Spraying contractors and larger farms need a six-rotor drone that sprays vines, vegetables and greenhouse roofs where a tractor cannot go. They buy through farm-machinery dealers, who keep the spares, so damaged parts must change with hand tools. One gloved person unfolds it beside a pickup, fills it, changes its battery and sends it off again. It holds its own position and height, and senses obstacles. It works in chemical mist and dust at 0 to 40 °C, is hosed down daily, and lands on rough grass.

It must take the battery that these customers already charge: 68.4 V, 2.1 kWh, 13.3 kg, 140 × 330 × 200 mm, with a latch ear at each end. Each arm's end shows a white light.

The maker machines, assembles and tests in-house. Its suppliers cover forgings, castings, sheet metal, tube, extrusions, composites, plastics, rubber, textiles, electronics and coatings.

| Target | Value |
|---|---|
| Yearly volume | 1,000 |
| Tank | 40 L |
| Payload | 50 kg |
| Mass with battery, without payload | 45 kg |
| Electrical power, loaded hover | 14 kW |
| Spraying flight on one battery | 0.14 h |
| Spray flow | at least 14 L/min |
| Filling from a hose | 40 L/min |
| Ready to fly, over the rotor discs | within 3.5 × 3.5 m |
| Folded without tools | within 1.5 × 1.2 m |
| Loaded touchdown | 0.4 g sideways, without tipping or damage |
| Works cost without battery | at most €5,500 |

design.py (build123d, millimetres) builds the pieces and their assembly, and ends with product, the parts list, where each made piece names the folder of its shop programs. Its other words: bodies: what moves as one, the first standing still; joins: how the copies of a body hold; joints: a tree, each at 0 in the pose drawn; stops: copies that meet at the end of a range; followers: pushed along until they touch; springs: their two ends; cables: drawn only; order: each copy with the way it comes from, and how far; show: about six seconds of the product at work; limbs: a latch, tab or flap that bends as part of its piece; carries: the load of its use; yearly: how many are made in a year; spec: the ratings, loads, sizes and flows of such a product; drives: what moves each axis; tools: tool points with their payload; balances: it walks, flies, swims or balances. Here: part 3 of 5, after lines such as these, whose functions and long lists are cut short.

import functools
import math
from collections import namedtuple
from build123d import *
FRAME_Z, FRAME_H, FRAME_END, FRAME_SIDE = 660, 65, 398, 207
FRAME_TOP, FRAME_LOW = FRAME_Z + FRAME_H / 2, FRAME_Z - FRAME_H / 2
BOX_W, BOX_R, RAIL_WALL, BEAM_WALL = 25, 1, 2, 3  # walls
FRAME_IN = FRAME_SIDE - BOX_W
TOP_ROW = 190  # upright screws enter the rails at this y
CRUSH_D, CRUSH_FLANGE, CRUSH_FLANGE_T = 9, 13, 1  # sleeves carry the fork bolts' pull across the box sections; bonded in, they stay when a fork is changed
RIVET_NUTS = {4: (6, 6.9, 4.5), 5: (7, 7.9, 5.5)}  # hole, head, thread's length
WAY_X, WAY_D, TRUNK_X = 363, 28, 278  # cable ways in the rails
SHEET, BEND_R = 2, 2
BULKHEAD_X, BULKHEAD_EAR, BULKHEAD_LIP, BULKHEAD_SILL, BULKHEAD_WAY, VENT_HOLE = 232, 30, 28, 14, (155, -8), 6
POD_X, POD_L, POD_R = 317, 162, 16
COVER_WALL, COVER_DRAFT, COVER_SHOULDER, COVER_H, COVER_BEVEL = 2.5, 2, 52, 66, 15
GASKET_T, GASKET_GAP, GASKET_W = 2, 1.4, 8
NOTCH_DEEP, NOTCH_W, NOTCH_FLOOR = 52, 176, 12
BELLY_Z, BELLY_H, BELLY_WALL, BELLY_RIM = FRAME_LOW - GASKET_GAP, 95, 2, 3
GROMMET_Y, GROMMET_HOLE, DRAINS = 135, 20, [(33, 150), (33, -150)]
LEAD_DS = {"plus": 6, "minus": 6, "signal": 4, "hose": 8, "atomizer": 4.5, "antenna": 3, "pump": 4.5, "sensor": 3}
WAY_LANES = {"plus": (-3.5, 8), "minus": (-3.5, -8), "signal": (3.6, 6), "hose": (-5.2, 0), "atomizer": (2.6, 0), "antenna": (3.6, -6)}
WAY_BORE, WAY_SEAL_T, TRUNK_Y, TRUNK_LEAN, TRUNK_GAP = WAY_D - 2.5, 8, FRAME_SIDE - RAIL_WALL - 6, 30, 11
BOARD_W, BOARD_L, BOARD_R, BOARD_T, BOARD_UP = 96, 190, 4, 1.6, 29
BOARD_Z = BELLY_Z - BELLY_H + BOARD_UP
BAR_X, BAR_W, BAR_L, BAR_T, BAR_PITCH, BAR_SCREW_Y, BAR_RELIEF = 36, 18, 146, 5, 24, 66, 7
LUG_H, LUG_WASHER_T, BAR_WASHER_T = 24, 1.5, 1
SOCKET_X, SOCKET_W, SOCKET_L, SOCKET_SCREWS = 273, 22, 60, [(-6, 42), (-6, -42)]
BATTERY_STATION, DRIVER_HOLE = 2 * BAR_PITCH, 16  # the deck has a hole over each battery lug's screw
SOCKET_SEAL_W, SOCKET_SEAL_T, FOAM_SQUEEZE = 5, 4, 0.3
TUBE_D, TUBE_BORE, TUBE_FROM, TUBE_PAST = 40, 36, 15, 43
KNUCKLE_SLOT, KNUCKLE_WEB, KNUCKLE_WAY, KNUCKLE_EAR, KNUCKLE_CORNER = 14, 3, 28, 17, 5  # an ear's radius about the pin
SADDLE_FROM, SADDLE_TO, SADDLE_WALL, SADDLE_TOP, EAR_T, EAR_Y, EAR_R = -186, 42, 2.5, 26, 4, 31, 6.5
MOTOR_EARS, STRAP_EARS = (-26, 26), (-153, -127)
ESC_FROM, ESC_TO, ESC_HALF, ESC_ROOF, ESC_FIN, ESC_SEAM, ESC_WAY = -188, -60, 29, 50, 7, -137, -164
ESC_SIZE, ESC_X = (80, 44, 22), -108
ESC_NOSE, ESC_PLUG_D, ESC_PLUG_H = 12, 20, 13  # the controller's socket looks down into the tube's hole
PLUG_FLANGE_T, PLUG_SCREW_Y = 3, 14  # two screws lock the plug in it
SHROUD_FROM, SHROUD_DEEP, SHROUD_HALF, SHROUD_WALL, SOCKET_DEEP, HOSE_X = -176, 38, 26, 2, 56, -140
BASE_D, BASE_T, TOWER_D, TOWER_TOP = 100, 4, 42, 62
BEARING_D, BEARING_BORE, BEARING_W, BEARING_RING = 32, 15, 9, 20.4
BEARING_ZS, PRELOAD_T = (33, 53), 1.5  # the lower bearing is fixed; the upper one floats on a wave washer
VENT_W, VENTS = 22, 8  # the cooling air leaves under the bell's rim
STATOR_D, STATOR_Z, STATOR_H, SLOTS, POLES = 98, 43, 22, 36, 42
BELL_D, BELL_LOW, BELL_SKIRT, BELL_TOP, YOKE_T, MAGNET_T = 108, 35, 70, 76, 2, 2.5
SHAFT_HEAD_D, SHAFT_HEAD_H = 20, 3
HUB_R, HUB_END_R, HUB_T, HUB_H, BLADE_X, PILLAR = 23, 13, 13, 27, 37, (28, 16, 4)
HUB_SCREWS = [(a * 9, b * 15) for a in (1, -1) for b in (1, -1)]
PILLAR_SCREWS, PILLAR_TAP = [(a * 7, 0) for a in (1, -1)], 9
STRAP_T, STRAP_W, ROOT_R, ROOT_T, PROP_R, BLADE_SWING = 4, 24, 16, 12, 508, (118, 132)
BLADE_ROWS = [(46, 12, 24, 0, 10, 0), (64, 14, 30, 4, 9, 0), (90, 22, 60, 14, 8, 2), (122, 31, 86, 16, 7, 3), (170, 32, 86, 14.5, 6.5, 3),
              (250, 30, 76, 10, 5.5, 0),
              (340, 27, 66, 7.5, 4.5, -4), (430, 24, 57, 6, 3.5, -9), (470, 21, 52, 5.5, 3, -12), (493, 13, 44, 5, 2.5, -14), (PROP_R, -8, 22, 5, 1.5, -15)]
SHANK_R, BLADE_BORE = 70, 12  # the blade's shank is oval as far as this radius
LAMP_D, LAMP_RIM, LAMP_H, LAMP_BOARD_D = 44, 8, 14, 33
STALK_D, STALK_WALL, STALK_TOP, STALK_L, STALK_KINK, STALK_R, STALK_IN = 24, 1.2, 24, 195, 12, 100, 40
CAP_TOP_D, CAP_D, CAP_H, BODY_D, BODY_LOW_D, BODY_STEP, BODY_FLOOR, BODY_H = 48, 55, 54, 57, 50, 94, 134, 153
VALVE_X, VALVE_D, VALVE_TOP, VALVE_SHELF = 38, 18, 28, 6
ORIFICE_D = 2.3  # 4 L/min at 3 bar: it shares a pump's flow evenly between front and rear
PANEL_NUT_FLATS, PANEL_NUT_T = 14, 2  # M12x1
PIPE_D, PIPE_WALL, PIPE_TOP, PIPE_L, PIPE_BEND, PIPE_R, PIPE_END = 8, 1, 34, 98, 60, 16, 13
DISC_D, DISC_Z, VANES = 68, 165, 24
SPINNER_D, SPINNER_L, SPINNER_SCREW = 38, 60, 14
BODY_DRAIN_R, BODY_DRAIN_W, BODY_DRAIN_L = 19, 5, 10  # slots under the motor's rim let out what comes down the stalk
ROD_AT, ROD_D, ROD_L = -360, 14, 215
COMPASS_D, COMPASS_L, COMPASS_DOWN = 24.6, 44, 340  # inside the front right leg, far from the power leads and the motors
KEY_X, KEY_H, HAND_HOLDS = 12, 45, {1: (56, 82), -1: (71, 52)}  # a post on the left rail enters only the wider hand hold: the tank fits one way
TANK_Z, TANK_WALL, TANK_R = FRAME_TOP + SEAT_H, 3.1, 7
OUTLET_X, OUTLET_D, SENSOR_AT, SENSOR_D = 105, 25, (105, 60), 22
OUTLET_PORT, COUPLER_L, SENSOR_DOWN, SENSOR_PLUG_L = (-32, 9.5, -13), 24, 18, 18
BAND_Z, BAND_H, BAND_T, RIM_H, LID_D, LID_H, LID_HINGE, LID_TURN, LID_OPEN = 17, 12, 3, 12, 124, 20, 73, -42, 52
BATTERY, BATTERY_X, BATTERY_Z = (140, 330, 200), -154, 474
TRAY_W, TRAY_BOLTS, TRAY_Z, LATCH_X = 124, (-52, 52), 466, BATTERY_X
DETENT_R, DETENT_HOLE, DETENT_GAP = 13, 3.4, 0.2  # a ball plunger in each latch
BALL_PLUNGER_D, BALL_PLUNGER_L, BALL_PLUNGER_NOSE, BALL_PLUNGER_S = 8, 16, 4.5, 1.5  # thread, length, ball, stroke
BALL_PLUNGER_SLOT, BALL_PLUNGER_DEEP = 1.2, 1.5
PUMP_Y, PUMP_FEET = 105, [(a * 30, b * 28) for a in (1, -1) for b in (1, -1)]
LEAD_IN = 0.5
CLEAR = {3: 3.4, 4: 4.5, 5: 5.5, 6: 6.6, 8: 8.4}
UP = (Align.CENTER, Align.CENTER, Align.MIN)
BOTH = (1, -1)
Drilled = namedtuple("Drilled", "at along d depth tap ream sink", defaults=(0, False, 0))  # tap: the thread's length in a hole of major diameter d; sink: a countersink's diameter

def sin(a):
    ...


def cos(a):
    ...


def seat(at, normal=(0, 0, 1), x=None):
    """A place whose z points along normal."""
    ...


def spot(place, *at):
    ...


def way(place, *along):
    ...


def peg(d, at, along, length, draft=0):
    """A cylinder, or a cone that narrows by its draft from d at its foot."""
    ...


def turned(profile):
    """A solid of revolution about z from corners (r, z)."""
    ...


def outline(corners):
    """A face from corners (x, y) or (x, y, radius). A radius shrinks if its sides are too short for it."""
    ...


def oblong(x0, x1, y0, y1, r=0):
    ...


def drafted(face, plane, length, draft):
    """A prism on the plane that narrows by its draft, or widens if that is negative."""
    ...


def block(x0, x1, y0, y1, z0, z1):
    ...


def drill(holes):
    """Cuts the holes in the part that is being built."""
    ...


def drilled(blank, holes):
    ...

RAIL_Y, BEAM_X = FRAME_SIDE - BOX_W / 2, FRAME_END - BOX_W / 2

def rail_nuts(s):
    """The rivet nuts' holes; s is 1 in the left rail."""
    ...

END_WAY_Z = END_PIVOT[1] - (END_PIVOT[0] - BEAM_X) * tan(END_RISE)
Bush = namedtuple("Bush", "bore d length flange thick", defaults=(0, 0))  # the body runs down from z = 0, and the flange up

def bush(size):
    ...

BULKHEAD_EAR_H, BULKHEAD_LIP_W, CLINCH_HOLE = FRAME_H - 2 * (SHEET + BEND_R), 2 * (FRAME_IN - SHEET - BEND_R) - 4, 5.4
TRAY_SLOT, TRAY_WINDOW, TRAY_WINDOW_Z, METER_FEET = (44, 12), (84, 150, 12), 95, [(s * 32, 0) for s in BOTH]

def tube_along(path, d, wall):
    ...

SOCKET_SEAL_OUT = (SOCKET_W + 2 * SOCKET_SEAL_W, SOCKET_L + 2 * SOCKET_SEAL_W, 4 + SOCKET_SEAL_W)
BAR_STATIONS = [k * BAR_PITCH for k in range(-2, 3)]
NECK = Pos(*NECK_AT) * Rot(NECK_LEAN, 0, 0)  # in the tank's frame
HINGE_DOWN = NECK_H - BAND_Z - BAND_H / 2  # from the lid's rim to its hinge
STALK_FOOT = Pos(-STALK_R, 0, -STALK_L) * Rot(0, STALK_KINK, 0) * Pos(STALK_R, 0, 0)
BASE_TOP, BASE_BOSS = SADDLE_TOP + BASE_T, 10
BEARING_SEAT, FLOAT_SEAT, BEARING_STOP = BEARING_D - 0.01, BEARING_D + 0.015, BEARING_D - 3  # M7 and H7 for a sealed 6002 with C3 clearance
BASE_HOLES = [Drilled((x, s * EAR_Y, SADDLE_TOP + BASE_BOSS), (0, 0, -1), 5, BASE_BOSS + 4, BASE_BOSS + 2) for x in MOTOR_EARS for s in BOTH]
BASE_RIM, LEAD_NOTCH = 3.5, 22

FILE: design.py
def motor_base(stock):
    """A plate with a rim and a tower for the two bearings and the stator. stock: left on the faces that are turned."""
    low, high = BEARING_ZS[0], BEARING_ZS[1] - PRELOAD_T
    tower, seat_r, float_r, stop = TOWER_D / 2, BEARING_SEAT / 2 - stock, FLOAT_SEAT / 2 - stock, BEARING_STOP / 2 - stock
    lean, lead = 0.25 * bool(stock), LEAD_IN * (not stock)
    mouth = [(tower + stock - lean, TOWER_TOP + stock), (float_r + lean, TOWER_TOP + stock)] if stock else [(tower, TOWER_TOP - lead), (tower - lead, TOWER_TOP),
            (float_r + lead, TOWER_TOP), (float_r, TOWER_TOP - lead)]
    profile = [*([] if stock else [(seat_r, SADDLE_TOP + lead)]), (seat_r + lean + lead, SADDLE_TOP), (BASE_D / 2, SADDLE_TOP),
               (BASE_D / 2 - 0.2, BASE_TOP + BASE_RIM), (BASE_D / 2 - 2.6, BASE_TOP + BASE_RIM), (BASE_D / 2 - 2.8, BASE_TOP), (tower + 1.9, BASE_TOP),
               (tower + 1.5, STATOR_Z + stock), (tower + stock + lean, STATOR_Z + stock), *mouth, (float_r - lean, high + stock), (stop + lean, high + stock),
               (stop - lean, low + BEARING_W - stock), (seat_r - lean, low + BEARING_W - stock)]
    with BuildPart() as base:
        add(turned(profile))
        add([peg(10.5, (x, s * EAR_Y, BASE_TOP), (0, 0, 1), BASE_BOSS - BASE_T, 2) for x in MOTOR_EARS for s in BOTH])
        add([peg(3.8, (x, s * EAR_Y, SADDLE_TOP + BASE_BOSS), (0, 0, -1), BASE_BOSS, 2) for x in MOTOR_EARS for s in BOTH], mode=Mode.SUBTRACT)
        add(drafted(oblong(-BASE_D, -36, -LEAD_NOTCH / 2, LEAD_NOTCH / 2, 4), Plane.XY.offset(SADDLE_TOP), 12, -2), mode=Mode.SUBTRACT)  # for the leads
        for s in BOTH:  # air ways
            add(drafted(oblong(-14, 14, s * 35 - 7, s * 35 + 7, 5), Plane.XY.offset(SADDLE_TOP), BASE_T + 1, -2), mode=Mode.SUBTRACT)
    return base.part


def make_motor_base():
    return drilled(motor_base(0), BASE_HOLES)


BELL_T, BELL_SPIGOT, BELL_BOSS = 3, 4, 9
BELL_HOLES = [Drilled((x, y, BELL_TOP), (0, 0, -1), 4, BELL_BOSS + 4, BELL_BOSS + 2) for x, y in HUB_SCREWS]
SHAFT_SEAT = BEARING_BORE + 1  # the journal passes it freely


def vents():
    """Notches in the rim between the fan ribs; the magnet ring closes them below."""
    notch = drafted(oblong(BELL_D / 2 - 8, BELL_D / 2 + 3, -VENT_W / 2, VENT_W / 2), Plane.XY.offset(BELL_TOP - BELL_T), -BELL_T - BELL_SPIGOT - 1, -2)
    return [Rot(0, 0, (k + 0.5) * 360 / VENTS) * notch for k in range(VENTS)]


def bell(stock):
    """The rotor's end plate, with fan ribs under it. stock: left on the faces that are turned."""
    r, spigot, under, lean = BELL_D / 2, BELL_D / 2 - YOKE_T + stock, BELL_TOP - BELL_T, 0.15 * bool(stock)
    bore, nose = SHAFT_SEAT / 2 - stock, TOWER_TOP - stock
    tip = [(spigot - lean, BELL_SKIRT - BELL_SPIGOT)] if stock else [(spigot, BELL_SKIRT - BELL_SPIGOT + LEAD_IN), (spigot - LEAD_IN, BELL_SKIRT - BELL_SPIGOT)]
    profile = [(bore - lean, BELL_TOP - LEAD_IN - stock - lean), (SHAFT_SEAT / 2 + LEAD_IN, BELL_TOP), (r - 1.4, BELL_TOP), (r - 0.1, BELL_TOP - 1.3),
               (r, BELL_SKIRT - stock), (spigot + lean, BELL_SKIRT - stock), *tip, (r - 4.4, BELL_SKIRT - BELL_SPIGOT),
               (r - 4.8, under), (11.2, under), (BEARING_RING / 2, TOWER_TOP + 1), (BEARING_RING / 2 - 0.3, nose), (bore + lean, nose)]
    with BuildPart() as plate:
        add(turned(profile))
        add([peg(9, (x, y, under), (0, 0, -1), BELL_BOSS - BELL_T, 3) for x, y in HUB_SCREWS])
        add([Rot(0, 0, k * 360 / VENTS) * drafted(oblong(24, r - 4, -1.2, 1.2), Plane.XY.offset(under), -2.5, 4) for k in range(VENTS)])
        add(vents(), mode=Mode.SUBTRACT)
        add([peg(3, (x, y, BELL_TOP - BELL_BOSS), (0, 0, 1), BELL_BOSS, 1.5) for x, y in HUB_SCREWS], mode=Mode.SUBTRACT)
    return plate.part


def make_bell():
    return drilled(bell(0), BELL_HOLES)


SHAFT_TAP, SHAFT_PRESS, SHAFT_END = 12, 0.04, BEARING_ZS[0] + 0.3  # it ends short of the lower ring's face, so that the washer clamps the rings
JOURNAL = BEARING_BORE + 0.006  # k5
SHAFT_PROFILE = [(JOURNAL / 2 - 0.5, SHAFT_END), (JOURNAL / 2, SHAFT_END + 0.5), (JOURNAL / 2, TOWER_TOP + 0.5),
                 ((SHAFT_SEAT + SHAFT_PRESS) / 2, TOWER_TOP + 1.5), ((SHAFT_SEAT + SHAFT_PRESS) / 2, BELL_TOP),
                 (SHAFT_HEAD_D / 2 - 0.03, BELL_TOP), (SHAFT_HEAD_D / 2 - 0.03, BELL_TOP + SHAFT_HEAD_H)]


SHAFT_HOLLOW = Drilled((0, 0, BELL_TOP + SHAFT_HEAD_H), (0, 0, -1), 10, 25)


def make_rotor_shaft():
    """Hollow from its head, which is the hub's pilot."""
    with BuildPart() as shaft:
        add(turned([(0, SHAFT_END), *SHAFT_PROFILE, (0, BELL_TOP + SHAFT_HEAD_H)]))
        drill([Drilled((0, 0, SHAFT_END), (0, 0, 1), 6, SHAFT_TAP + 3, SHAFT_TAP), SHAFT_HOLLOW])
    return shaft.part


BEARING_SPACER = Bush(BEARING_BORE + 0.1, 19, BEARING_ZS[1] - BEARING_ZS[0] - BEARING_W)
BLADE_BUSH = Bush(8.1, BLADE_BORE - 0.05, HUB_H - HUB_T)


def make_bearing_spacer():
    """Keeps the shaft screw's pull off the balls."""
    return bush(BEARING_SPACER)


def make_blade_bush():
    """The bolt clamps it solid between hub and strap, and the blade swings on it."""
    return bush(BLADE_BUSH)


HUB_PILOT_DEEP = SHAFT_HEAD_H + 0.5
HUB_HOLES = [*(Drilled((s * BLADE_X, 0, HUB_T), (0, 0, -1), 8, HUB_T, HUB_T) for s in BOTH),
             *(Drilled((x, y, HUB_T), (0, 0, -1), CLEAR[4], HUB_T) for x, y in HUB_SCREWS),
             *(Drilled((x, y, HUB_H), (0, 0, -1), 4, PILLAR_TAP + 2.5, PILLAR_TAP) for x, y in PILLAR_SCREWS)]
HUB_LEAN = math.degrees(math.asin((HUB_R - HUB_END_R) / BLADE_X))


def make_hub():
    with BuildPart() as hub:
        with BuildSketch():
            Circle(HUB_R)
            with GridLocations(2 * BLADE_X, 0, 2, 1):
                Circle(HUB_END_R)
            flank = [(BLADE_X + HUB_END_R * sin(HUB_LEAN), HUB_END_R * cos(HUB_LEAN)), (HUB_R * sin(HUB_LEAN), HUB_R * cos(HUB_LEAN))]
            top = flank + [(-x, y) for x, y in flank[::-1]]
            add(outline(top + [(-x, -y) for x, y in top]))
        extrude(amount=HUB_T)
        with BuildSketch():
            RectangleRounded(*PILLAR)
        extrude(amount=HUB_H)
        drill([*HUB_HOLES, Drilled((0, 0, 0), (0, 0, 1), SHAFT_HEAD_D, HUB_PILOT_DEEP)])
    return hub.part


def make_hub_strap():
    with BuildPart() as strap:
        with BuildSketch():
            SlotCenterToCenter(2 * BLADE_X, STRAP_W)
            with GridLocations(2 * BLADE_X, 0, 2, 1):
                Circle(CLEAR[8] / 2, mode=Mode.SUBTRACT)
            with Locations(PILLAR_SCREWS):
                Circle(CLEAR[4] / 2, mode=Mode.SUBTRACT)
        extrude(amount=STRAP_T)
    return strap.part


def blade(spin):
    """A folding blade about its bolt, pointing along +x; spin 1 leads with +y."""
    sections = []
    for r, lead, chord, pitch, thick, rise in BLADE_ROWS:
        place = Plane.YZ.offset(r - BLADE_X)
        camber = 0.035 * chord * (r > SHANK_R)

        def point(t, side):
            half = thick / 2 * (2.6 * math.sqrt(t) * (1 - t) if r > SHANK_R else 2 * math.sqrt(t * (1 - t))) + 0.3 * t
            u, v = lead - t * chord, side * half + 4 * camber * t * (1 - t)
            return place.from_local_coords((spin * (u * cos(pitch) - v * sin(pitch)), rise + u * sin(pitch) + v * cos(pitch)))

        stations = (1, 0.85, 0.6, 0.35, 0.15, 0.04)
        skin = [*(point(t, 1) for t in stations), point(0, 0), *(point(t, -1) for t in stations[::-1])]
        sections.append(Wire([Edge.make_spline(skin, parameters=list(range(len(skin)))), Edge.make_line(skin[-1], skin[0])]))
    with BuildPart() as part:
        add(Solid.make_loft(sections))
        Cylinder(ROOT_R, ROOT_T)
        Hole(BLADE_BORE / 2)
    return part.part


def make_blade_ccw():
    return blade(1)


def make_blade_cw():
    return blade(-1)


LAMP_FLOOR, LAMP_PLUG, LAMP_WAY, LAMP_TONGUE = 2, 10, 24, 1.2


def make_lamp_holder():
    """Plugs the tube's end, and seats the lamp's board; z runs along the arm."""
    r, plug, board = LAMP_D / 2, TUBE_BORE / 2 - 0.05, LAMP_BOARD_D / 2 + 0.2
    with BuildPart() as holder:
        add(turned([(plug - 2, -LAMP_PLUG), (plug - 0.4, -LAMP_PLUG), (plug, 1 - LAMP_PLUG + 6), (plug, 0), (r, 0), (r - 0.15, LAMP_RIM), (r - 1.1, LAMP_RIM),
                    (r - 1.15, LAMP_RIM - LAMP_TONGUE),
                    (r - 2.1, LAMP_RIM - LAMP_TONGUE), (r - 2.2, LAMP_FLOOR), (board + 1.6, LAMP_FLOOR),
                    (board + 1.5, LAMP_FLOOR + 2), (board, LAMP_FLOOR + 2), (board, LAMP_FLOOR), (LAMP_WAY / 2, LAMP_FLOOR), (LAMP_WAY / 2, 0),
                    (plug - 2.2, 0)]))
    return holder.part


LENS_ROOM = [(0, 0), (LAMP_D / 2 - 2.2, 0), (LAMP_D / 2 - 2.7, LAMP_H - 4.4), (LAMP_D / 2 - 4.7, LAMP_H - 2.2), (0, LAMP_H - 2.2)]


def make_lamp_lens():
    """An opal cap with a fluted rim."""
    r = LAMP_D / 2
    with BuildPart() as lens:
        add(peg(LAMP_D, (0, 0, 0), (0, 0, 1), LAMP_H, 3))
        fillet(lens.edges().group_by(Axis.Z)[-1], 5)
        add(turned(LENS_ROOM), mode=Mode.SUBTRACT)
        add(turned([(r - 2.2, 0), (r - 2.15, -LAMP_TONGUE), (r - 1.2, -LAMP_TONGUE), (r - 1.15, 0)]))  # locates it for the weld
        add([Rot(0, 0, k * 22.5) * peg(4, (r + 1.5, 0, 3), (0, 0, 1), LAMP_H + 4, -5) for k in range(16)], mode=Mode.SUBTRACT)
    return lens.part


def make_lamp_board():
    with BuildPart() as board:
        Cylinder(LAMP_BOARD_D / 2, BOARD_T, align=UP)
    return board.part


# ---------------------------------------------------------------- Atomizers


STALK_HOLES = [Drilled((0, STALK_D / 2, STALK_TOP + 8 - SOCKET_DEEP), (0, -1, 0), CLEAR[4], STALK_D + 3)]


def make_stalk():
    with BuildLine() as path:
        Line((0, 0, 0), (0, 0, -STALK_L))
        TangentArc((0, 0, -STALK_L), STALK_FOOT.position, tangent=(0, 0, -1))
        Line(STALK_FOOT.position, spot(STALK_FOOT, 0, 0, -STALK_IN))
    with BuildPart() as stalk:
        add(tube_along(path.wire(), STALK_D, STALK_WALL))
        drill(STALK_HOLES)
    return stalk.part


CAP_WALL, CAP_SCREW_Z, CAP_SCREW_TURNS, SPIGOT_H = 2.5, 5 - CAP_H, (60, 180, 300), 10
SPIGOT_R = CAP_D / 2 - CAP_WALL - 0.2
CAP_KNEE = SPIGOT_H + 1 - CAP_H
CAP_ROOM = [(CAP_D / 2 - CAP_WALL, -CAP_H), (CAP_D / 2 - CAP_WALL - 0.2, CAP_KNEE), (CAP_TOP_D / 2 - CAP_WALL + 0.2, -3)]
CAP_HOLES = [Drilled((CAP_D / 2 * cos(a), CAP_D / 2 * sin(a), CAP_SCREW_Z), (-cos(a), -sin(a), 0), CLEAR[3], 5) for a in CAP_SCREW_TURNS]
BODY_HOLES = [Drilled((SPIGOT_R * cos(a), SPIGOT_R * sin(a), CAP_SCREW_Z), (-cos(a), -sin(a), 0), 3, 9, 7) for a in CAP_SCREW_TURNS]
STEADY_ROWS = [(BODY_LOW_D / 2 + 0.4, -BODY_STEP - 7), (BODY_LOW_D / 2 + 0.1, 7 - BODY_FLOOR)]  # two rings of screws steady the motor's case
STEADY_L, STEADY_SINK = 6, 7.5  # their tips bear on it, and countersinks leave their heads free
STEADY_HOLES = [Drilled((r * cos(a), r * sin(a), z), (-cos(a), -sin(a), 0), 3, 10, 8, sink=STEADY_SINK) for r, z in STEADY_ROWS for a in CAP_SCREW_TURNS]


def valve_nut_pocket():
    r = (PANEL_NUT_FLATS + 0.3) / 2 / cos(30)
    return drafted(outline([(VALVE_X + r * cos(a), r * sin(a)) for a in range(0, 360, 60)]), Plane.XY.offset(-CAP_H), PANEL_NUT_T + 0.5, 1)


@functools.cache
def atomizer_cap_blank():
    """A cone with the stalk's socket inside, and a shelf for the valve."""
    r, top, bore = CAP_D / 2, CAP_TOP_D / 2, STALK_D / 2 + 0.05
    with BuildPart() as cap:
        add(turned([(bore + 0.35, 0), (top - 1.5, 0), (top, -1.5), (r - 0.2, CAP_KNEE), (r, -CAP_H), *CAP_ROOM, (bore + 3, -3), (bore + 2.2, -STALK_IN - 2),
                    (bore - 3, -STALK_IN - 2), (bore - 3, -STALK_IN), (bore, -STALK_IN)]))
        shelf = drafted(outline([(20, -13), (VALVE_X + 11, -10, 9), (VALVE_X + 11, 10, 9), (20, 13)]), Plane.XY.offset(-CAP_H), VALVE_SHELF, 2)
        add(shelf.cut(peg(CAP_D - 2, (0, 0, -CAP_H), (0, 0, 1), 10)))
        add([peg(12.4, (VALVE_X, 0, -CAP_H), (0, 0, 1), VALVE_SHELF, 0.5), valve_nut_pocket()], mode=Mode.SUBTRACT)
    return cap.part


def make_atomizer_cap():
    return drilled(atomizer_cap_blank(), CAP_HOLES)


BODY_FLOOR_T, PIPE_BACK = 3, VALVE_X - PIPE_D / 2 - 0.3
BODY_ROOM = [(0, BODY_FLOOR_T - BODY_FLOOR), (BODY_LOW_D / 2 - 2.6, BODY_FLOOR_T - BODY_FLOOR), (SPIGOT_R - 1.6, SPIGOT_H - CAP_H)]


def body_passages():
    """Through the floor: the motor's pilot, its two screws, and a drain opposite each rib."""
    drain = oblong(BODY_DRAIN_R - BODY_DRAIN_W / 2, BODY_DRAIN_R + BODY_DRAIN_W / 2, -BODY_DRAIN_L / 2, BODY_DRAIN_L / 2, 2)
    return [peg(16.1, (0, 0, BODY_FLOOR_T - BODY_FLOOR), (0, 0, -1), BODY_FLOOR_T, 0),
            *(peg(CLEAR[3], (0, s * SPINNER_SCREW, -BODY_FLOOR), (0, 0, 1), BODY_FLOOR_T) for s in BOTH),
            *(Rot(0, 0, a + 180) * drafted(drain, Plane.XY.offset(-BODY_FLOOR), BODY_FLOOR_T, 3) for a in CAP_SCREW_TURNS)]


@functools.cache
def atomizer_body_blank():
    """The stepped can round the motor. Its skirt shields the gap to the disc, and has a slot for the feed pipe."""
    r, low = BODY_D / 2, BODY_LOW_D / 2
    with BuildPart() as can:
        add(turned([*BODY_ROOM, (SPIGOT_R - 0.15, SPIGOT_H - CAP_H), (SPIGOT_R, -CAP_H), (r, -CAP_H),
                    (r - 0.7, 2 - BODY_STEP), (low + 0.4, -BODY_STEP), (low - 0.3, -BODY_H), (low - 2.3, -BODY_H), (low - 2.8, -BODY_FLOOR), (0, -BODY_FLOOR)]))
        for a in CAP_SCREW_TURNS:  # ribs that take the cap's screws
            add((Rot(0, 0, a) * drafted(oblong(SPINNER_D / 2 + 0.2, r, -3.6, 3.6, 2), Plane.XY.offset(1 - BODY_FLOOR), BODY_FLOOR + SPIGOT_H - CAP_H - 1,
                                        0.55)).intersect(turned([*BODY_ROOM, (0, BODY_ROOM[-1][1])])).solids())
        add(drafted(oblong(low - 1, PIPE_BACK, -3, 3), Plane.XY.offset(-CAP_H), CAP_H + 6 - BODY_FLOOR, 0.55))  # backs the feed pipe
        add([drafted(oblong(15, 40, -5, 5), Plane.XY.offset(-BODY_FLOOR), BODY_FLOOR - BODY_H - 1, -2), *body_passages()], mode=Mode.SUBTRACT)
    return can.part


def make_atomizer_body():
    return drilled(atomizer_body_blank(), BODY_HOLES + STEADY_HOLES)


DISC_T, DISC_HUB, SHAFT_FLAT = 2, 5, 2


def make_disc():
    """A dish whose vanes throw the liquid off as droplets; a flat in its bore takes the drive."""
    r = DISC_D / 2
    with BuildPart() as disc:
        add(turned([(0, 0), (r, 0), (r - 0.2, DISC_T + 1), (r - 1.5, DISC_T + 1), (r - 6, DISC_T), (5.8, DISC_T), (5.5, DISC_HUB), (0, DISC_HUB)]))
        add([Rot(0, 0, k * 360 / VANES) * drafted(oblong(r - 8, r - 1, -0.8, 0.8), Plane.XY.offset(1), 8, 1.5) for k in range(VANES)])
        with BuildSketch():
            Circle(2.55)
            with Locations((SHAFT_FLAT + 1.05, 0)):
                Rectangle(2, 6, mode=Mode.SUBTRACT)
        extrude(amount=DISC_HUB, mode=Mode.SUBTRACT)
    return disc.part


PIPE_KNEE = Pos(-PIPE_R, 0, -PIPE_L) * Rot(0, PIPE_BEND, 0) * Pos(PIPE_R, 0, 0)


def make_feed_pipe():
    """From the valve down the side, and in over the disc."""
    with BuildLine() as path:
        Line((0, 0, 0), (0, 0, -PIPE_L))
        TangentArc((0, 0, -PIPE_L), PIPE_KNEE.position, tangent=(0, 0, -1))
        Line(PIPE_KNEE.position, spot(PIPE_KNEE, 0, 0, -PIPE_END))
    with BuildPart() as pipe:
        add(tube_along(path.wire(), PIPE_D, PIPE_WALL))
    return pipe.part


# ---------------------------------------------------------------- Bought parts

SOCKET_HEADS = {4: (7, 3), 5: (8.5, 4), 6: (10, 5), 8: (13, 6)}  # ISO 4762: head, key
BUTTON_HEADS = {3: (5.7, 1.65, 2), 4: (7.6, 2.2, 2.5), 5: (9.5, 2.75, 3), 6: (10.5, 3.3, 4)}  # ISO 7380: head, height, key
SHOULDER_HEADS = {8: (13, 5.5, 4), 10: (16, 7, 5)}  # ISO 7379: head, height, key
LOCK_NUTS = {4: (7, 3.2, 5), 5: (8, 4.7, 6.2), 6: (10, 5.2, 7), 8: (13, 6.8, 9)}


def screw(profile, key):
    with BuildPart() as part:
        add(turned(profile))
        with BuildSketch(Plane.XY.offset(profile[-1][1])):
            RegularPolygon(key / 2, 6, major_radius=False)
        extrude(amount=-key * 0.55, mode=Mode.SUBTRACT)
    return part.part


@functools.cache
def make_socket_screw(d, length):
    head, key = SOCKET_HEADS[d]
    return screw([(0, -length), (d / 2, -length), (d / 2, 0), (head / 2, 0), (head / 2, 0.9 * d), (head / 2 - 0.1 * d, d), (0, d)], key)


@functools.cache
def make_button_screw(d, length):
    head, high, key = BUTTON_HEADS[d]
    return screw([(0, -length), (d / 2, -length), (d / 2, 0), (head / 2, 0), (head / 2, 0.15 * high), (0.42 * head, 0.5 * high), (0.65 * key, high), (0, high)],
                 key)


def make_shoulder_screw(d, length, thread_length):
    (head, high, key), end, r = SHOULDER_HEADS[d], -length - thread_length, d / 2 - 0.015
    return screw([(0, end), (d / 2 - 1, end), (d / 2 - 1, -length), (r, -length), (r, 0), (head / 2, 0), (head / 2, 0.9 * high), (head / 2 - 0.1 * high, high), (0, high)], key)


def make_tapping_screw():
    return screw([(0, -16), (0.35, -16), (1.75, -13.2), (1.75, 0), (3.3, 0), (3.3, 1.6), (2.25, 2.9), (0, 2.9)], 2)


def hexagon_nut(d, flats, high, collar=0):
    with BuildPart() as nut:
        with BuildSketch():
            RegularPolygon(flats / 2, 6, major_radius=False)
        extrude(amount=high)
        if collar:
            Cylinder(0.44 * flats, collar, align=UP)
        Hole(d / 2)
    return nut.part


@functools.cache
def make_lock_nut(d):
    return hexagon_nut(d, *LOCK_NUTS[d])


def make_ring(bore, outside, high, low=0):
    """Washers, bushes and inserts."""
    with BuildPart() as ring:
        add(turned([(bore / 2, low), (outside / 2, low), (outside / 2, high), (bore / 2, high)]))
    return ring.part


def revolved(profile):
    with BuildPart() as part:
        add(turned(profile))
    return part.part


def make_clinch_nut():
    return revolved([(2, -0.9), (CLINCH_HOLE / 2, -0.9), (CLINCH_HOLE / 2, 0), (3.95, 0), (3.95, 2), (2, 2)])


def rivet_nut_thread(d, wall):
    """Where the thread begins and ends, under the face of the wall."""
    return -wall - 1.9, -wall - 1.9 - RIVET_NUTS[d][2]


def make_rivet_nut(d, wall):
    """As set: its small head lies flush in a countersink, and its neck has folded to a collar behind the wall."""
    (hole, head, _), (start, end) = RIVET_NUTS[d], rivet_nut_thread(d, wall)
    r, neck, collar = hole / 2, d / 2 + 0.3, 0.675 * hole
    return revolved([(neck, 0), (head / 2, 0), (r, r - head / 2), (r, -wall), (collar, -wall), (collar, -wall - 1.3), (r, -wall - 1.3), (r, end), (d / 2, end),
                     (d / 2, start), (neck, start)])


def make_vent():
    """Snaps into the bulkhead, and lets the sealed pod breathe."""
    stem, barb = VENT_HOLE / 2 - 0.05, VENT_HOLE / 2 + 0.35
    return revolved([(0, -SHEET - 2.5), (stem - 0.4, -SHEET - 2.5), (barb, -SHEET - 0.02), (stem, -SHEET - 0.02), (stem, 0), (VENT_HOLE, 0), (VENT_HOLE, 2.5), (0, 2.5)])


def make_grommet():
    r = GROMMET_HOLE / 2
    return revolved([(7.5, 2), (12.5, 2), (12.5, 0), (r, 0), (r, -SHEET), (11, -SHEET), (r, -SHEET - 2), (7.5, -SHEET - 2)])


def lane_holes(lanes, leads):
    return [Drilled((*lanes[lead], WAY_SEAL_T), (0, 0, -1), LEAD_DS[lead], 2 * WAY_SEAL_T) for lead in leads]


def make_sealing_grommet(d, holes):
    """Closed, for a wall of 2 mm, with a hole that grips each lead."""
    r = d / 2
    return drilled(turned([(0, 1.5), (r + 1.5, 1.5), (r + 1.5, 0), (r, 0), (r, -SHEET), (r + 1, -SHEET), (r, -SHEET - 1.5), (0, -SHEET - 1.5)]), holes)


def trunk_holes(d, levels):
    """The trunk's leads pass the rail's wall aslant, on the bend that lays them along it."""
    along = Vector(-sin(TRUNK_LEAN), 0, -cos(TRUNK_LEAN))
    return [Drilled(Vector(0, y, -RAIL_WALL / 2) - along * 8, along, d, 16) for y in levels]


POWER_TRUNK_HOLES, SIGNAL_TRUNK_HOLES = trunk_holes(10, [s * TRUNK_GAP / 2 for s in BOTH]), trunk_holes(6, [0])
WAY_LEADS = {"End": ("plus", "minus", "signal"), "Rear": ("plus", "minus", "signal", "hose", "atomizer"), "Front": tuple(WAY_LANES)}


def make_way_seal(kind):
    """Slit to each hole, closed round an arm's leads and bonded into their way, where it also holds them."""
    return drilled(peg(WAY_BORE - 0.1, (0, 0, 0), (0, 0, 1), WAY_SEAL_T), lane_holes(WAY_LANES, WAY_LEADS[kind]))


def make_compass():
    """Potted, and drawn against the leg's wall by one screw."""
    return drilled(peg(COMPASS_D, (0, -COMPASS_L / 2, 0), (0, 1, 0), COMPASS_L), [Drilled((0, 0, -COMPASS_D / 2), (0, 0, 1), 3, 8, 8)])


def make_knuckle_grommet():
    r = KNUCKLE_WAY / 2
    return revolved([(r - 1.5, 1.5), (r + 1.5, 1.5), (r + 1.5, 0), (r, 0), (r, -KNUCKLE_WEB - 0.5), (r - 1.5, -KNUCKLE_WEB - 0.5)])


def make_key_post():
    with BuildPart() as post:
        with BuildSketch():
            RegularPolygon(4.5, 6, major_radius=False)
        extrude(amount=KEY_H)
        add(peg(5, (0, 0, 0), (0, 0, -1), 10))
    return post.part


def make_ball_plunger_body():
    r = BALL_PLUNGER_NOSE / 2
    lip = 0.12 * r
    mouth = math.sqrt(r * r - max(0, r - BALL_PLUNGER_S - lip) ** 2) + 0.02
    with BuildPart() as body:
        with Locations((0, 0, -BALL_PLUNGER_L / 2)):
            Cylinder(BALL_PLUNGER_D / 2, BALL_PLUNGER_L)
        chamfer(body.edges().filter_by(GeomType.CIRCLE), 0.08 * BALL_PLUNGER_D)
        with Locations((0, 0, -lip / 2)):
            Cylinder(mouth, lip, mode=Mode.SUBTRACT)  # rolled in, keeps the ball
        with Locations((0, 0, -lip - 0.3 * BALL_PLUNGER_L)):
            Cylinder(r + 0.05, 0.6 * BALL_PLUNGER_L, mode=Mode.SUBTRACT)  # room for the spring
        with Locations((0, 0, BALL_PLUNGER_DEEP / 2 - BALL_PLUNGER_L)):
            Box(2 * BALL_PLUNGER_D, BALL_PLUNGER_SLOT, BALL_PLUNGER_DEEP, mode=Mode.SUBTRACT)
    return body.part


def make_ball_plunger_ball():
    with BuildPart() as ball:
        with Locations((0, 0, BALL_PLUNGER_S - BALL_PLUNGER_NOSE / 2)):
            Sphere(BALL_PLUNGER_NOSE / 2)
    return ball.part


def make_bearing_ring(outer):
    race, mid = BEARING_RING / 2, BEARING_W / 2
    back = BEARING_D / 2 if outer else BEARING_BORE / 2
    return revolved([(back, 0), (race, 0), (race, mid - 0.6), (race - 0.4, mid), (race, mid + 0.6), (race, BEARING_W), (back, BEARING_W)])


def make_umbrella_valve(wall):
    """Under the lid it lets air in as the tank empties, and under a belly it lets liquid out; nothing passes the other way."""
    return revolved([(0, -1.6), (3, -1.6), (9, -0.6), (9, 0), (1.5, 0), (1.5, wall), (2, wall), (1, wall + 1.5), (0, wall + 1.5)])


def make_stator():
    """Laminations on a spoked carrier, with a coil on each tooth."""
    with BuildPart() as stator:
        with BuildSketch(Plane.XY.offset(STATOR_Z)):
            Circle(34)
            with PolarLocations(STATOR_D / 2 - 8, SLOTS):
                Rectangle(16, 3.4)
            with PolarLocations(STATOR_D / 2 - 0.9, SLOTS):
                Rectangle(1.6, 6.8)
            with PolarLocations(27, 8):
                Circle(3.5, mode=Mode.SUBTRACT)
            Circle(TOWER_D / 2 + 0.025, mode=Mode.SUBTRACT)
        extrude(amount=STATOR_H)
        with BuildSketch(Plane.XY.offset(STATOR_Z - 4)):
            with PolarLocations(40.5, SLOTS):
                Rectangle(11, 5.8)
        extrude(amount=STATOR_H + 8)
    return stator.part


def make_magnet_ring():
    inside = BELL_D / 2 - YOKE_T + 0.025
    with BuildPart() as ring:
        add(turned([(inside, BELL_LOW), (BELL_D / 2, BELL_LOW), (BELL_D / 2, BELL_SKIRT), (inside, BELL_SKIRT)]))
        with BuildSketch(Plane.XY.offset(STATOR_Z)):
            with PolarLocations(inside - MAGNET_T / 2 + 0.1, POLES):
                Rectangle(MAGNET_T, 6)
        extrude(amount=STATOR_H)
    return ring.part


def make_module(length, width, high):
    """A potted or cased unit."""
    with BuildPart() as case:
        Box(length, width, high, align=UP)
        fillet(case.edges().filter_by(Axis.Z), 4.5)
        chamfer(case.edges().group_by(Axis.Z)[-1], 1)
    return case.part


PLUG_SCREWS = [(0, s * PLUG_SCREW_Y) for s in BOTH]
CONTROLLER_HOLES = [Drilled((ESC_WAY - ESC_X, y, ESC_SIZE[2] - ESC_NOSE), (0, 0, 1), 3, 7, 7) for _, y in PLUG_SCREWS]


def make_rotor_controller():
    """Potted. A nose reaches over the tube's hole, with a keyed socket and two tapped holes under it."""
    x, top, half = ESC_WAY - ESC_X, ESC_SIZE[2], PLUG_SCREW_Y + 4
    with BuildPart() as case:
        add(make_module(*ESC_SIZE))
        add(Solid.extrude(Plane.XY.offset(top - ESC_NOSE) * oblong(x - 11, 5 - ESC_SIZE[0] / 2, -half, half, 5), (0, 0, ESC_NOSE - 1)))
        add(keyed_pin(ESC_PLUG_D - 3, (x, 0, top - ESC_NOSE), (0, 0, 1), 8), mode=Mode.SUBTRACT)
        drill(CONTROLLER_HOLES)
    return case.part


def keyed_pin(d, at, along, length):
    """A plug's nose, round with one flat."""
    return seat(at, along, (1, 0, 0)) * peg(d, (0, 0, 0), (0, 0, 1), length).cut(block(0.38 * d, d, -d, d, 0, length))


def make_arm_plug():
    """Its face lies on z = 0, and its nose points up. The body is moulded onto the leads' jackets, so that a pull goes into the flange's screws."""
    with BuildPart() as plug:
        add([peg(ESC_PLUG_D, (0, 0, 0), (0, 0, -1), ESC_PLUG_H), keyed_pin(ESC_PLUG_D - 3, (0, 0, 0), (0, 0, 1), 8)])
        with BuildSketch():
            SlotCenterToCenter(2 * PLUG_SCREW_Y, 8, rotation=90)
            with Locations(PLUG_SCREWS):
                Circle(CLEAR[3] / 2, mode=Mode.SUBTRACT)
        extrude(amount=-PLUG_FLANGE_T)
    return plug.part


def make_lug(size):
    """A tube lug whose barrel is bent upright."""
    with BuildPart() as lug:
        with BuildSketch():
            with Locations((-size.off / 2, 0)):
                SlotCenterToCenter(size.off, size.palm)
            Circle(3.2, mode=Mode.SUBTRACT)
        extrude(amount=size.thick)
        add(peg(size.barrel, (-size.off, 0, size.thick), (0, 0, 1), LUG_H - size.thick))
        add(peg(size.bore, (-size.off, 0, LUG_H), (0, 0, -1), LUG_H - 6), mode=Mode.SUBTRACT)
    return lug.part


SOCKET_UP, SOCKET_DOWN, SOCKET_WELL, SOCKET_RIM, PLUG_H, POLE_Y = 29, 14, 16, 2, 24, 17
ROCKER_W, ROCKER_T, ROCKER_GAP, ROCKER_BARB, ROCKER_REACH = 10, 2, 1.5, 0.7, 8
SOCKET_COLLAR = GASKET_GAP + NOTCH_FLOOR - COVER_WALL - SHEET - SOCKET_SEAL_T * (1 - FOAM_SQUEEZE)


def socket_well(z):
    """One corner is filled, so that the plug goes in one way only."""
    x, y = SOCKET_W / 2 - SOCKET_RIM, SOCKET_L / 2 - SOCKET_RIM
    return Solid.extrude(Plane.XY.offset(z) * outline([(x, y - 3), (x - 3, y), (-x, y, 2), (-x, -y, 2), (x, -y, 2)]), (0, 0, -SOCKET_WELL))


def contacts(z):
    """Three blades a pole, and four signal pins between the poles."""
    low, high = z - SOCKET_WELL, z - 2
    return [*(block(x - 1, x + 1, s * POLE_Y - 7, s * POLE_Y + 7, low, high) for x in (-5, 0, 5) for s in BOTH),
            *(peg(1.5, (a * 3, b * 3, low), (0, 0, 1), SOCKET_WELL / 2) for a in BOTH for b in BOTH)]


def make_battery_socket():
    """The aircraft's side, which is dead when unplugged: its blades stand in a shroud. The well's floor lies above the cover's recess, and drains into it
    through two slots."""
    floor, (x, y), end = SOCKET_UP - SOCKET_WELL, SOCKET_SCREWS[0], SOCKET_L / 2
    with BuildPart() as socket:
        add(Solid.extrude(Plane.XY.offset(-SOCKET_DOWN) * oblong(-SOCKET_W / 2, SOCKET_W / 2, -end, end, 4), (0, 0, SOCKET_UP + SOCKET_DOWN)))
        add(Solid.extrude(oblong(x - 5.5, x + 5.5, -y - 6, y + 6, 5), (0, 0, 3)))
        with BuildSketch():
            RectangleRounded(*SOCKET_SEAL_OUT)
        extrude(amount=SOCKET_COLLAR)
        add([socket_well(SOCKET_UP), block(-SOCKET_W, SOCKET_W, -4, 4, floor, floor + 2)], mode=Mode.SUBTRACT)
        with Locations([(0, s * end, SOCKET_UP - ROCKER_REACH) for s in BOTH]):  # a groove for each of the plug's barbs
            Box(ROCKER_W + 1, 2 * ROCKER_BARB + 0.2, 3.1, align=UP, mode=Mode.SUBTRACT)
        add(contacts(SOCKET_UP))
        drill([Drilled((x, y, 3), (0, 0, -1), CLEAR[4], 3) for x, y in SOCKET_SCREWS])
    return socket.part


def make_battery_plug():
    """The live side: its contacts lie deep in slots 2 mm wide, which no finger enters. A rocker at each end hooks into the socket, and lets go when thumb
    and finger squeeze the pair."""
    end = SOCKET_L / 2
    inner, outer = end + ROCKER_GAP, end + ROCKER_GAP + ROCKER_T
    rocker = [(inner, -ROCKER_REACH), (outer, -ROCKER_REACH), (outer, PLUG_H - 3), (inner, PLUG_H - 3), (inner, 8), (end - 1, 8), (end - 1, 6), (inner, 6),
              (inner, 3 - ROCKER_REACH), (end - ROCKER_BARB, 3 - ROCKER_REACH), (end - ROCKER_BARB, 2.5 - ROCKER_REACH), (end + 0.5, -ROCKER_REACH)]
    with BuildPart() as plug:
        add(Solid.extrude(oblong(-SOCKET_W / 2, SOCKET_W / 2, -end, end, 4), (0, 0, PLUG_H)))
        chamfer(plug.edges().group_by(Axis.Z)[-1], 2)
        add(socket_well(0))
        add(contacts(0), mode=Mode.SUBTRACT)
        with BuildSketch(Plane.YZ):
            add(outline(rocker))
            mirror(about=Plane.YZ)
        extrude(amount=ROCKER_W / 2, both=True)
    return plug.part

def make_battery():
    """A finned case on two skids, with an ear for each latch, its power button, and a bar with 40 mm under it for a gloved hand."""
    length, width, high = BATTERY
    with BuildPart() as pack:
        Box(length, width, high, align=UP)
        fillet(pack.edges().filter_by(Axis.Z), 12)
        add([block(s * 48 - 7, s * 48 + 7, 12 - width / 2, width / 2 - 12, TRAY_Z + SHEET - BATTERY_Z, 0) for s in BOTH])
        top = FRAME_TOP + SHEET - BATTERY_Z
        for y in (width / 2 - 1, 25 - width / 2):
            add(Solid.extrude(Plane.XZ.offset(-y) * outline([(-16, high), (16, high), (16, top - 2), (9, top), (-9, top), (-16, top - 2)]), (0, -24, 0)))
        add(block(-40, 40, -60, 60, high - 57, high), mode=Mode.SUBTRACT)
        add([peg(16, (0, -60, high - 9), (0, 1, 0), 120), peg(19, (-35, -100, high), (0, 0, 1), 3)])
        add([block(s * length / 2 - 3, s * length / 2 + 3, y - 6, y + 6, 22, high - 25) for s in BOTH for y in range(-132, 133, 24)], mode=Mode.SUBTRACT)
        add([block(-48, 48, s * (width / 2 + 6) - 6, s * (width / 2 + 6) + 6, high - 24, high - 4) for s in BOTH])  # guides against the tray
    return pack.part


PUMP_AXIS, PUMP_PORT = 27, (32, -44)


def make_pump():
    """Hangs by its foot; the head lies toward -y, with the large inlet toward +x and the outlet toward -x."""
    with BuildPart() as pump:
        add(Solid.extrude(oblong(-37, 37, -35, 35, 6), (0, 0, -3)))
        add(Solid.extrude(Plane.XZ.offset(12) * oblong(-24, 24, -52, -2, 8), (0, -48, 0)))
        add([peg(44, (0, -12, -PUMP_AXIS), (0, 1, 0), 75), block(-8, 8, -12, 30, -8, -2),
             *(peg(d, (0, PUMP_PORT[1], -PUMP_AXIS), (s, 0, 0), PUMP_PORT[0]) for s, d in ((1, 18), (-1, 14)))])
        add([peg(21, (0, -5.1, -PUMP_AXIS), (0, 1, 0), 55.2), peg(6.05, (0, -25, -PUMP_AXIS), (0, 1, 0), 90)], mode=Mode.SUBTRACT)
        drill([Drilled((x, y, 0), (0, 0, -1), CLEAR[4], 3) for x, y in PUMP_FEET])
    return pump.part


def make_pump_rotor():
    with BuildPart() as rotor:
        add([peg(20, (0, -5, -PUMP_AXIS), (0, 1, 0), 55), peg(6, (0, -24, -PUMP_AXIS), (0, 1, 0), 86)])
    return rotor.part


METER_PORTS = {"in": (-30, 11, -44), "front": (30, 11, -16), "rear": (-30, 11, -16)}


def make_flow_meter():
    """Two channels, each with an outlet to the front and one to the rear."""
    with BuildPart() as meter:
        add(Solid.extrude(oblong(-38, 38, -10, 10, 5), (0, 0, -3)))
        add(Solid.extrude(Plane.XY.offset(-2) * oblong(-22, 22, -24, 24, 6), (0, 0, -52)))
        add([peg(14, (0, s * y, z), (x, 0, 0), abs(x) - 3) for x, y, z in METER_PORTS.values() for s in BOTH])
        drill([Drilled((x, y, 0), (0, 0, -1), CLEAR[4], 3) for x, y in METER_FEET])
    return meter.part


OUTLET_DOWN, FILTER_D, THIMBLE_D = 30, 20, 18  # the thimble passes the crests of the M20x1.5 thread, which leave 18.4


def make_outlet():
    """Is spun into the tank's floor."""
    x, y, z = OUTLET_PORT
    with BuildPart() as outlet:
        add(turned([(0, -OUTLET_DOWN), (17, -OUTLET_DOWN), (19, 2 - OUTLET_DOWN), (19, 0), (OUTLET_D / 2, 0), (OUTLET_D / 2, TANK_WALL), (0, TANK_WALL)]))
        add([peg(17, (-8, s * y, z), (-1, 0, 0), -x - 8) for s in BOTH])
        add([peg(d, (x, s * y, z), (1, 0, 0), deep) for s in BOTH for d, deep in ((12, 10), (8, -x))], mode=Mode.SUBTRACT)
        add([peg(d, (0, 0, -OUTLET_DOWN), (0, 0, 1), deep) for d, deep in ((FILTER_D, 10), (THIMBLE_D + 0.2, OUTLET_DOWN + TANK_WALL))], mode=Mode.SUBTRACT)
    return outlet.part


def make_outlet_filter():
    """A wing plug with a mesh thimble: a hand unscrews it from below, to drain the tank and rinse the mesh."""
    r, thimble, port = FILTER_D / 2, THIMBLE_D / 2, OUTLET_PORT[2]
    with BuildPart() as plug:
        add(turned([(0, -OUTLET_DOWN - 4), (15, -OUTLET_DOWN - 4), (15, -OUTLET_DOWN), (r, -OUTLET_DOWN), (r, 9 - OUTLET_DOWN), (thimble - 1.2, 9 - OUTLET_DOWN),
                    (thimble - 1.2, port + 6), (thimble, port + 7), (thimble, 45), (thimble - 2.7, 45), (thimble - 2.7, 9 - OUTLET_DOWN), (0, 9 - OUTLET_DOWN)]))
        add(block(-15, 15, -2, 2, -OUTLET_DOWN - 14, -OUTLET_DOWN - 3))
        add([Rot(0, 0, a) * block(-15, 15, -3.5, 3.5, low, high) for a in (45, 135) for low, high in ((port - 5, port + 5), (TANK_WALL, 40))],
            mode=Mode.SUBTRACT)
    return plug.part


def make_hose_coupler():
    """A swivel on the suction hose, with a valve of its own."""
    return revolved([(4, -8), (6, -8), (6, 0), (8.5, 0), (8.5, 12), (7, 13), (7, COUPLER_L), (5, COUPLER_L), (5, 12), (4, 12)])


def make_sensor_boss():
    return revolved([(8, -8), (14, -8), (15, -7), (15, 0), (SENSOR_D / 2, 0), (SENSOR_D / 2, TANK_WALL), (8, TANK_WALL)])


def make_level_switch():
    """Screws into its boss from below, float first."""
    return revolved([(0, -SENSOR_DOWN + 7), (6, -SENSOR_DOWN + 7), (6, -SENSOR_DOWN), (11, -SENSOR_DOWN), (11, -8), (8, -8), (8, 2), (4, 4), (4, 18), (7, 18), (7, 36),
                     (0, 36)])


def make_m12_plug():
    return revolved([(0, -6), (6, -6), (6, 0), (7.5, 0), (7.5, 9), (5, 11), (4, SENSOR_PLUG_L), (0, SENSOR_PLUG_L)])


def make_positioning_antenna():
    return revolved([(0, -12), (6, -12), (6, 0), (19, 0), (17, 66), (14, 69), (0, 69)])


def make_radio_antenna():
    """Its saddle lies on the arm tube, whose axis is x."""
    with BuildPart() as rod:
        add(turned([(0, -12), (11, -12), (11, -24), (ROD_D / 2 + 1, -32), (ROD_D / 2, -36), (ROD_D / 2 - 1, -TUBE_D / 2 - ROD_L + 3), (3, -TUBE_D / 2 - ROD_L),
                    (0, -TUBE_D / 2 - ROD_L)]))
        add(peg(TUBE_D + 0.04, (-20, 0, 0), (1, 0, 0), 40), mode=Mode.SUBTRACT)
        add(peg(7.9, (0, 0, -22), (0, 0, 1), 4))
    return rod.part


def make_valve():
    """Push-in sockets for an 8 mm hose above and, in its M12x1 foot, for the feed pipe; origin on the cap's top level."""
    r, shelf, socket = VALVE_D / 2, VALVE_SHELF - CAP_H, PIPE_D / 2
    return revolved([(socket, -CAP_H), (6, -CAP_H), (6, shelf), (8, shelf), (8, -26), (r, -24), (r, 6), (6.5, 9), (6.5, 20), (7.5, 21), (7.5, VALVE_TOP),
                     (socket, VALVE_TOP), (socket, 12), (2.5, 12), (2.5, 0), (ORIFICE_D / 2, 0), (ORIFICE_D / 2, -1.5), (2.5, -1.5),
                     (2.5, -PIPE_TOP), (socket, -PIPE_TOP)])


SPINNER_Z, SPINNER_SOCKET = BODY_FLOOR_T - BODY_FLOOR, 7


def make_spinner():
    """The disc's motor, face down on z = 0."""
    with BuildPart() as case:
        add(turned([(0, SPINNER_L), (SPINNER_D / 2, SPINNER_L), (SPINNER_D / 2, 0), (8, 0), (8, -3), (4.03, -3), (4.03, 8.9), (9.5, 8.9), (9.5, 50.1),
                    (4.03, 50.1), (4.03, 57), (0, 57)]))
        drill([Drilled((0, s * SPINNER_SCREW, 0), (0, 0, 1), 3, 7, 7) for s in BOTH])
        add(turned([(6, SPINNER_L), (7.5, SPINNER_L), (7.5, SPINNER_L + SPINNER_SOCKET), (6, SPINNER_L + SPINNER_SOCKET)]))  # M12 socket
    return case.part


def make_spinner_rotor():
    top, low = DISC_HUB - DISC_Z - SPINNER_Z, -DISC_Z - SPINNER_Z
    with BuildPart() as rotor:
        add(turned([(0, 56), (4, 56), (4, 50), (9, 50), (9, 9), (4, 9), (4, top), (2.5, top), (2.5, low + 0.3), (2, low + 0.3), (2, low - 7), (0, low - 7)]))
        add(block(SHAFT_FLAT, 5, -5, 5, low, top), mode=Mode.SUBTRACT)
    return rotor.part


# ---------------------------------------------------------------- Where each copy stands

Copy = namedtuple("Copy", "name place body unit")  # unit: the arm, pod or hoop that it belongs to
COPIES = {}
FLIP = Rot(180, 0, 0)


def stand(piece, places, body="frame", unit=None):
    copies = COPIES.setdefault(piece, [])
    for place in places if isinstance(places, list) else [places]:
        copies.append(Copy(f"{piece}-{len(copies) + 1}", place, body, unit))


def bolt(kind, places, grip, unit=None):
    """Bolts with their heads at the places, and a lock nut on each."""
    stand(f"{kind} bolt", places, unit=unit)
    stand(f"{kind} nut", [p * Pos(0, 0, -grip) * FLIP for p in places], unit=unit)


def fork_bolts(kind, turn, bolts, flange):
    for at, along in bolts:
        head = turn * seat(at, -Vector(along))
        stand(f"{kind} bolt", head)
        inner = head * Pos(0, 0, -flange - BOX_W) * FLIP
        stand("Fork nut", inner * Pos(0, 0, CRUSH_FLANGE_T))
        if along[1]:
            stand("Rail sleeve", inner, unit=SIDE_NAMES[inner.position.Y < 0])
        else:
            stand("Beam sleeve", inner, unit=int(inner.position.X < 0))


def mouth(place, hole):
    return place * seat(hole.at, -Vector(hole.along))


def names(piece, unit=None):
    return [c.name for c in COPIES[piece] if unit in (None, c.unit)]


def one(piece, unit=None):
    return names(piece, unit)[0]


def tube_piece(arm):
    return f"{arm.name.capitalize()} tube" if arm.stalk else "End tube"


def lever_piece(arm):
    return "Lock lever A" if arm.hand > 0 else "Lock lever B"


def blade_piece(arm):
    return "Blade CCW" if arm.spin > 0 else "Blade CW"


def shroud_piece(arm):
    return "Rear shroud" if arm.pod else "Front shroud"


def lower_halves(arm):
    """The piece that each of the arm's three clamp liners lies in."""
    return [shroud_piece(arm)] * 3 if arm.stalk else ["Motor clamp", "Motor clamp", "Controller strap"]


def fork_piece(arm):
    return f"{arm.name.split()[1].capitalize()} fork" if arm.stalk else "End fork"


def cover_piece(pod):
    return "Rear cover" if pod else "Front cover"


def lug_piece(lead):
    return {"trunk": "Trunk lug", "battery": "Battery lug"}.get(lead, "Arm lug")


def lug_stations(pod):
    """Along each bus bar: the three arms, the trunk to the other pod and, in the rear, the battery."""
    left = {"trunk": BAR_STATIONS[1], "left": BAR_STATIONS[3], "battery": BATTERY_STATION} if pod else {"trunk": BAR_STATIONS[3], "left": BAR_STATIONS[4]}
    return {"right": BAR_STATIONS[0], "end": 0, **left}


def way_kind(arm):
    return arm.name.split()[0].capitalize() if arm.stalk else "End"


def way_place(arm):
    """In the mouth of the arm's way, on the pod's side: z runs outward, and x and y lie as the hinge's y and z do."""
    x, y, _ = arm.hinge.position
    mouth_at = Vector(math.copysign(WAY_X, x), math.copysign(FRAME_IN, y), FRAME_Z) if arm.stalk else Vector(math.copysign(FRAME_END - BOX_W, x), 0, END_WAY_Z)
    outward, across = (Vector(0, y, 0) if arm.stalk else Vector(x, 0, 0)).normalized(), way(arm.hinge, 0, 1, 0)
    return seat(mouth_at, outward, across - outward * across.dot(outward))


DECK_TOP, COVER_Z, BAR_TOP = FRAME_TOP + SHEET, FRAME_TOP + GASKET_GAP, BOARD_Z + BOARD_T + BAR_T
TANK = Pos(0, 0, TANK_Z)
BAND = TANK * NECK * Pos(0, 0, BAND_Z) * Rot(0, 0, LID_TURN)
LID_AXIS = BAND * Pos(LID_HINGE, 0, BAND_H / 2)
LID = LID_AXIS * Rot(0, LID_OPEN, 0) * Pos(-LID_HINGE, 0, HINGE_DOWN)
PUMPS = [Pos(BATTERY_X, s * PUMP_Y, TRAY_Z) for s in BOTH]  # both the same way round, with their inlets toward the tank
LATCHES = [Pos(LATCH_X, 0, DECK_TOP) * Rot(0, 0, turn) * Pos(0, TOP_ROW, 0) for turn in (0, 180)]
BALL_UP = math.sqrt(BALL_PLUNGER_NOSE**2 - DETENT_HOLE**2) / 2  # the ball's centre over the flange, when it lies in a hole
BALL_IN = BALL_UP - (DETENT_GAP + BALL_PLUNGER_NOSE / 2 - BALL_PLUNGER_S)  # and how far it is then pushed in
SIDE_NAMES = ("left", "right")
BULKHEAD_WAYS = {s: seat((BULKHEAD_X, s * BULKHEAD_WAY[0], FRAME_Z + BULKHEAD_WAY[1]), (-1, 0, 0), (0, s, 0)) for s in BOTH}  # of the front pod
BELLY_WAYS = {s: seat((-POD_X, s * GROMMET_Y, BELLY_Z - BELLY_H), (0, 0, -1), (-1, 0, 0)) for s in BOTH}  # of the rear pod

for side, s in zip(SIDE_NAMES, BOTH):
    middle = Pos(0, s * RAIL_Y, FRAME_Z)
    stand(f"{side.capitalize()} rail", middle, unit=side)
    stand("Rail nut", [mouth(middle, h) for h in rail_nuts(s)], unit=side)
    for piece, x in (("Power grommet" if s > 0 else "Signal grommet", TRUNK_X), ("Way liner", WAY_X)):
        stand(piece, [seat((e * x, s * FRAME_IN, FRAME_Z), (0, -s, 0), (e, 0, 0)) for e in BOTH], unit=side)
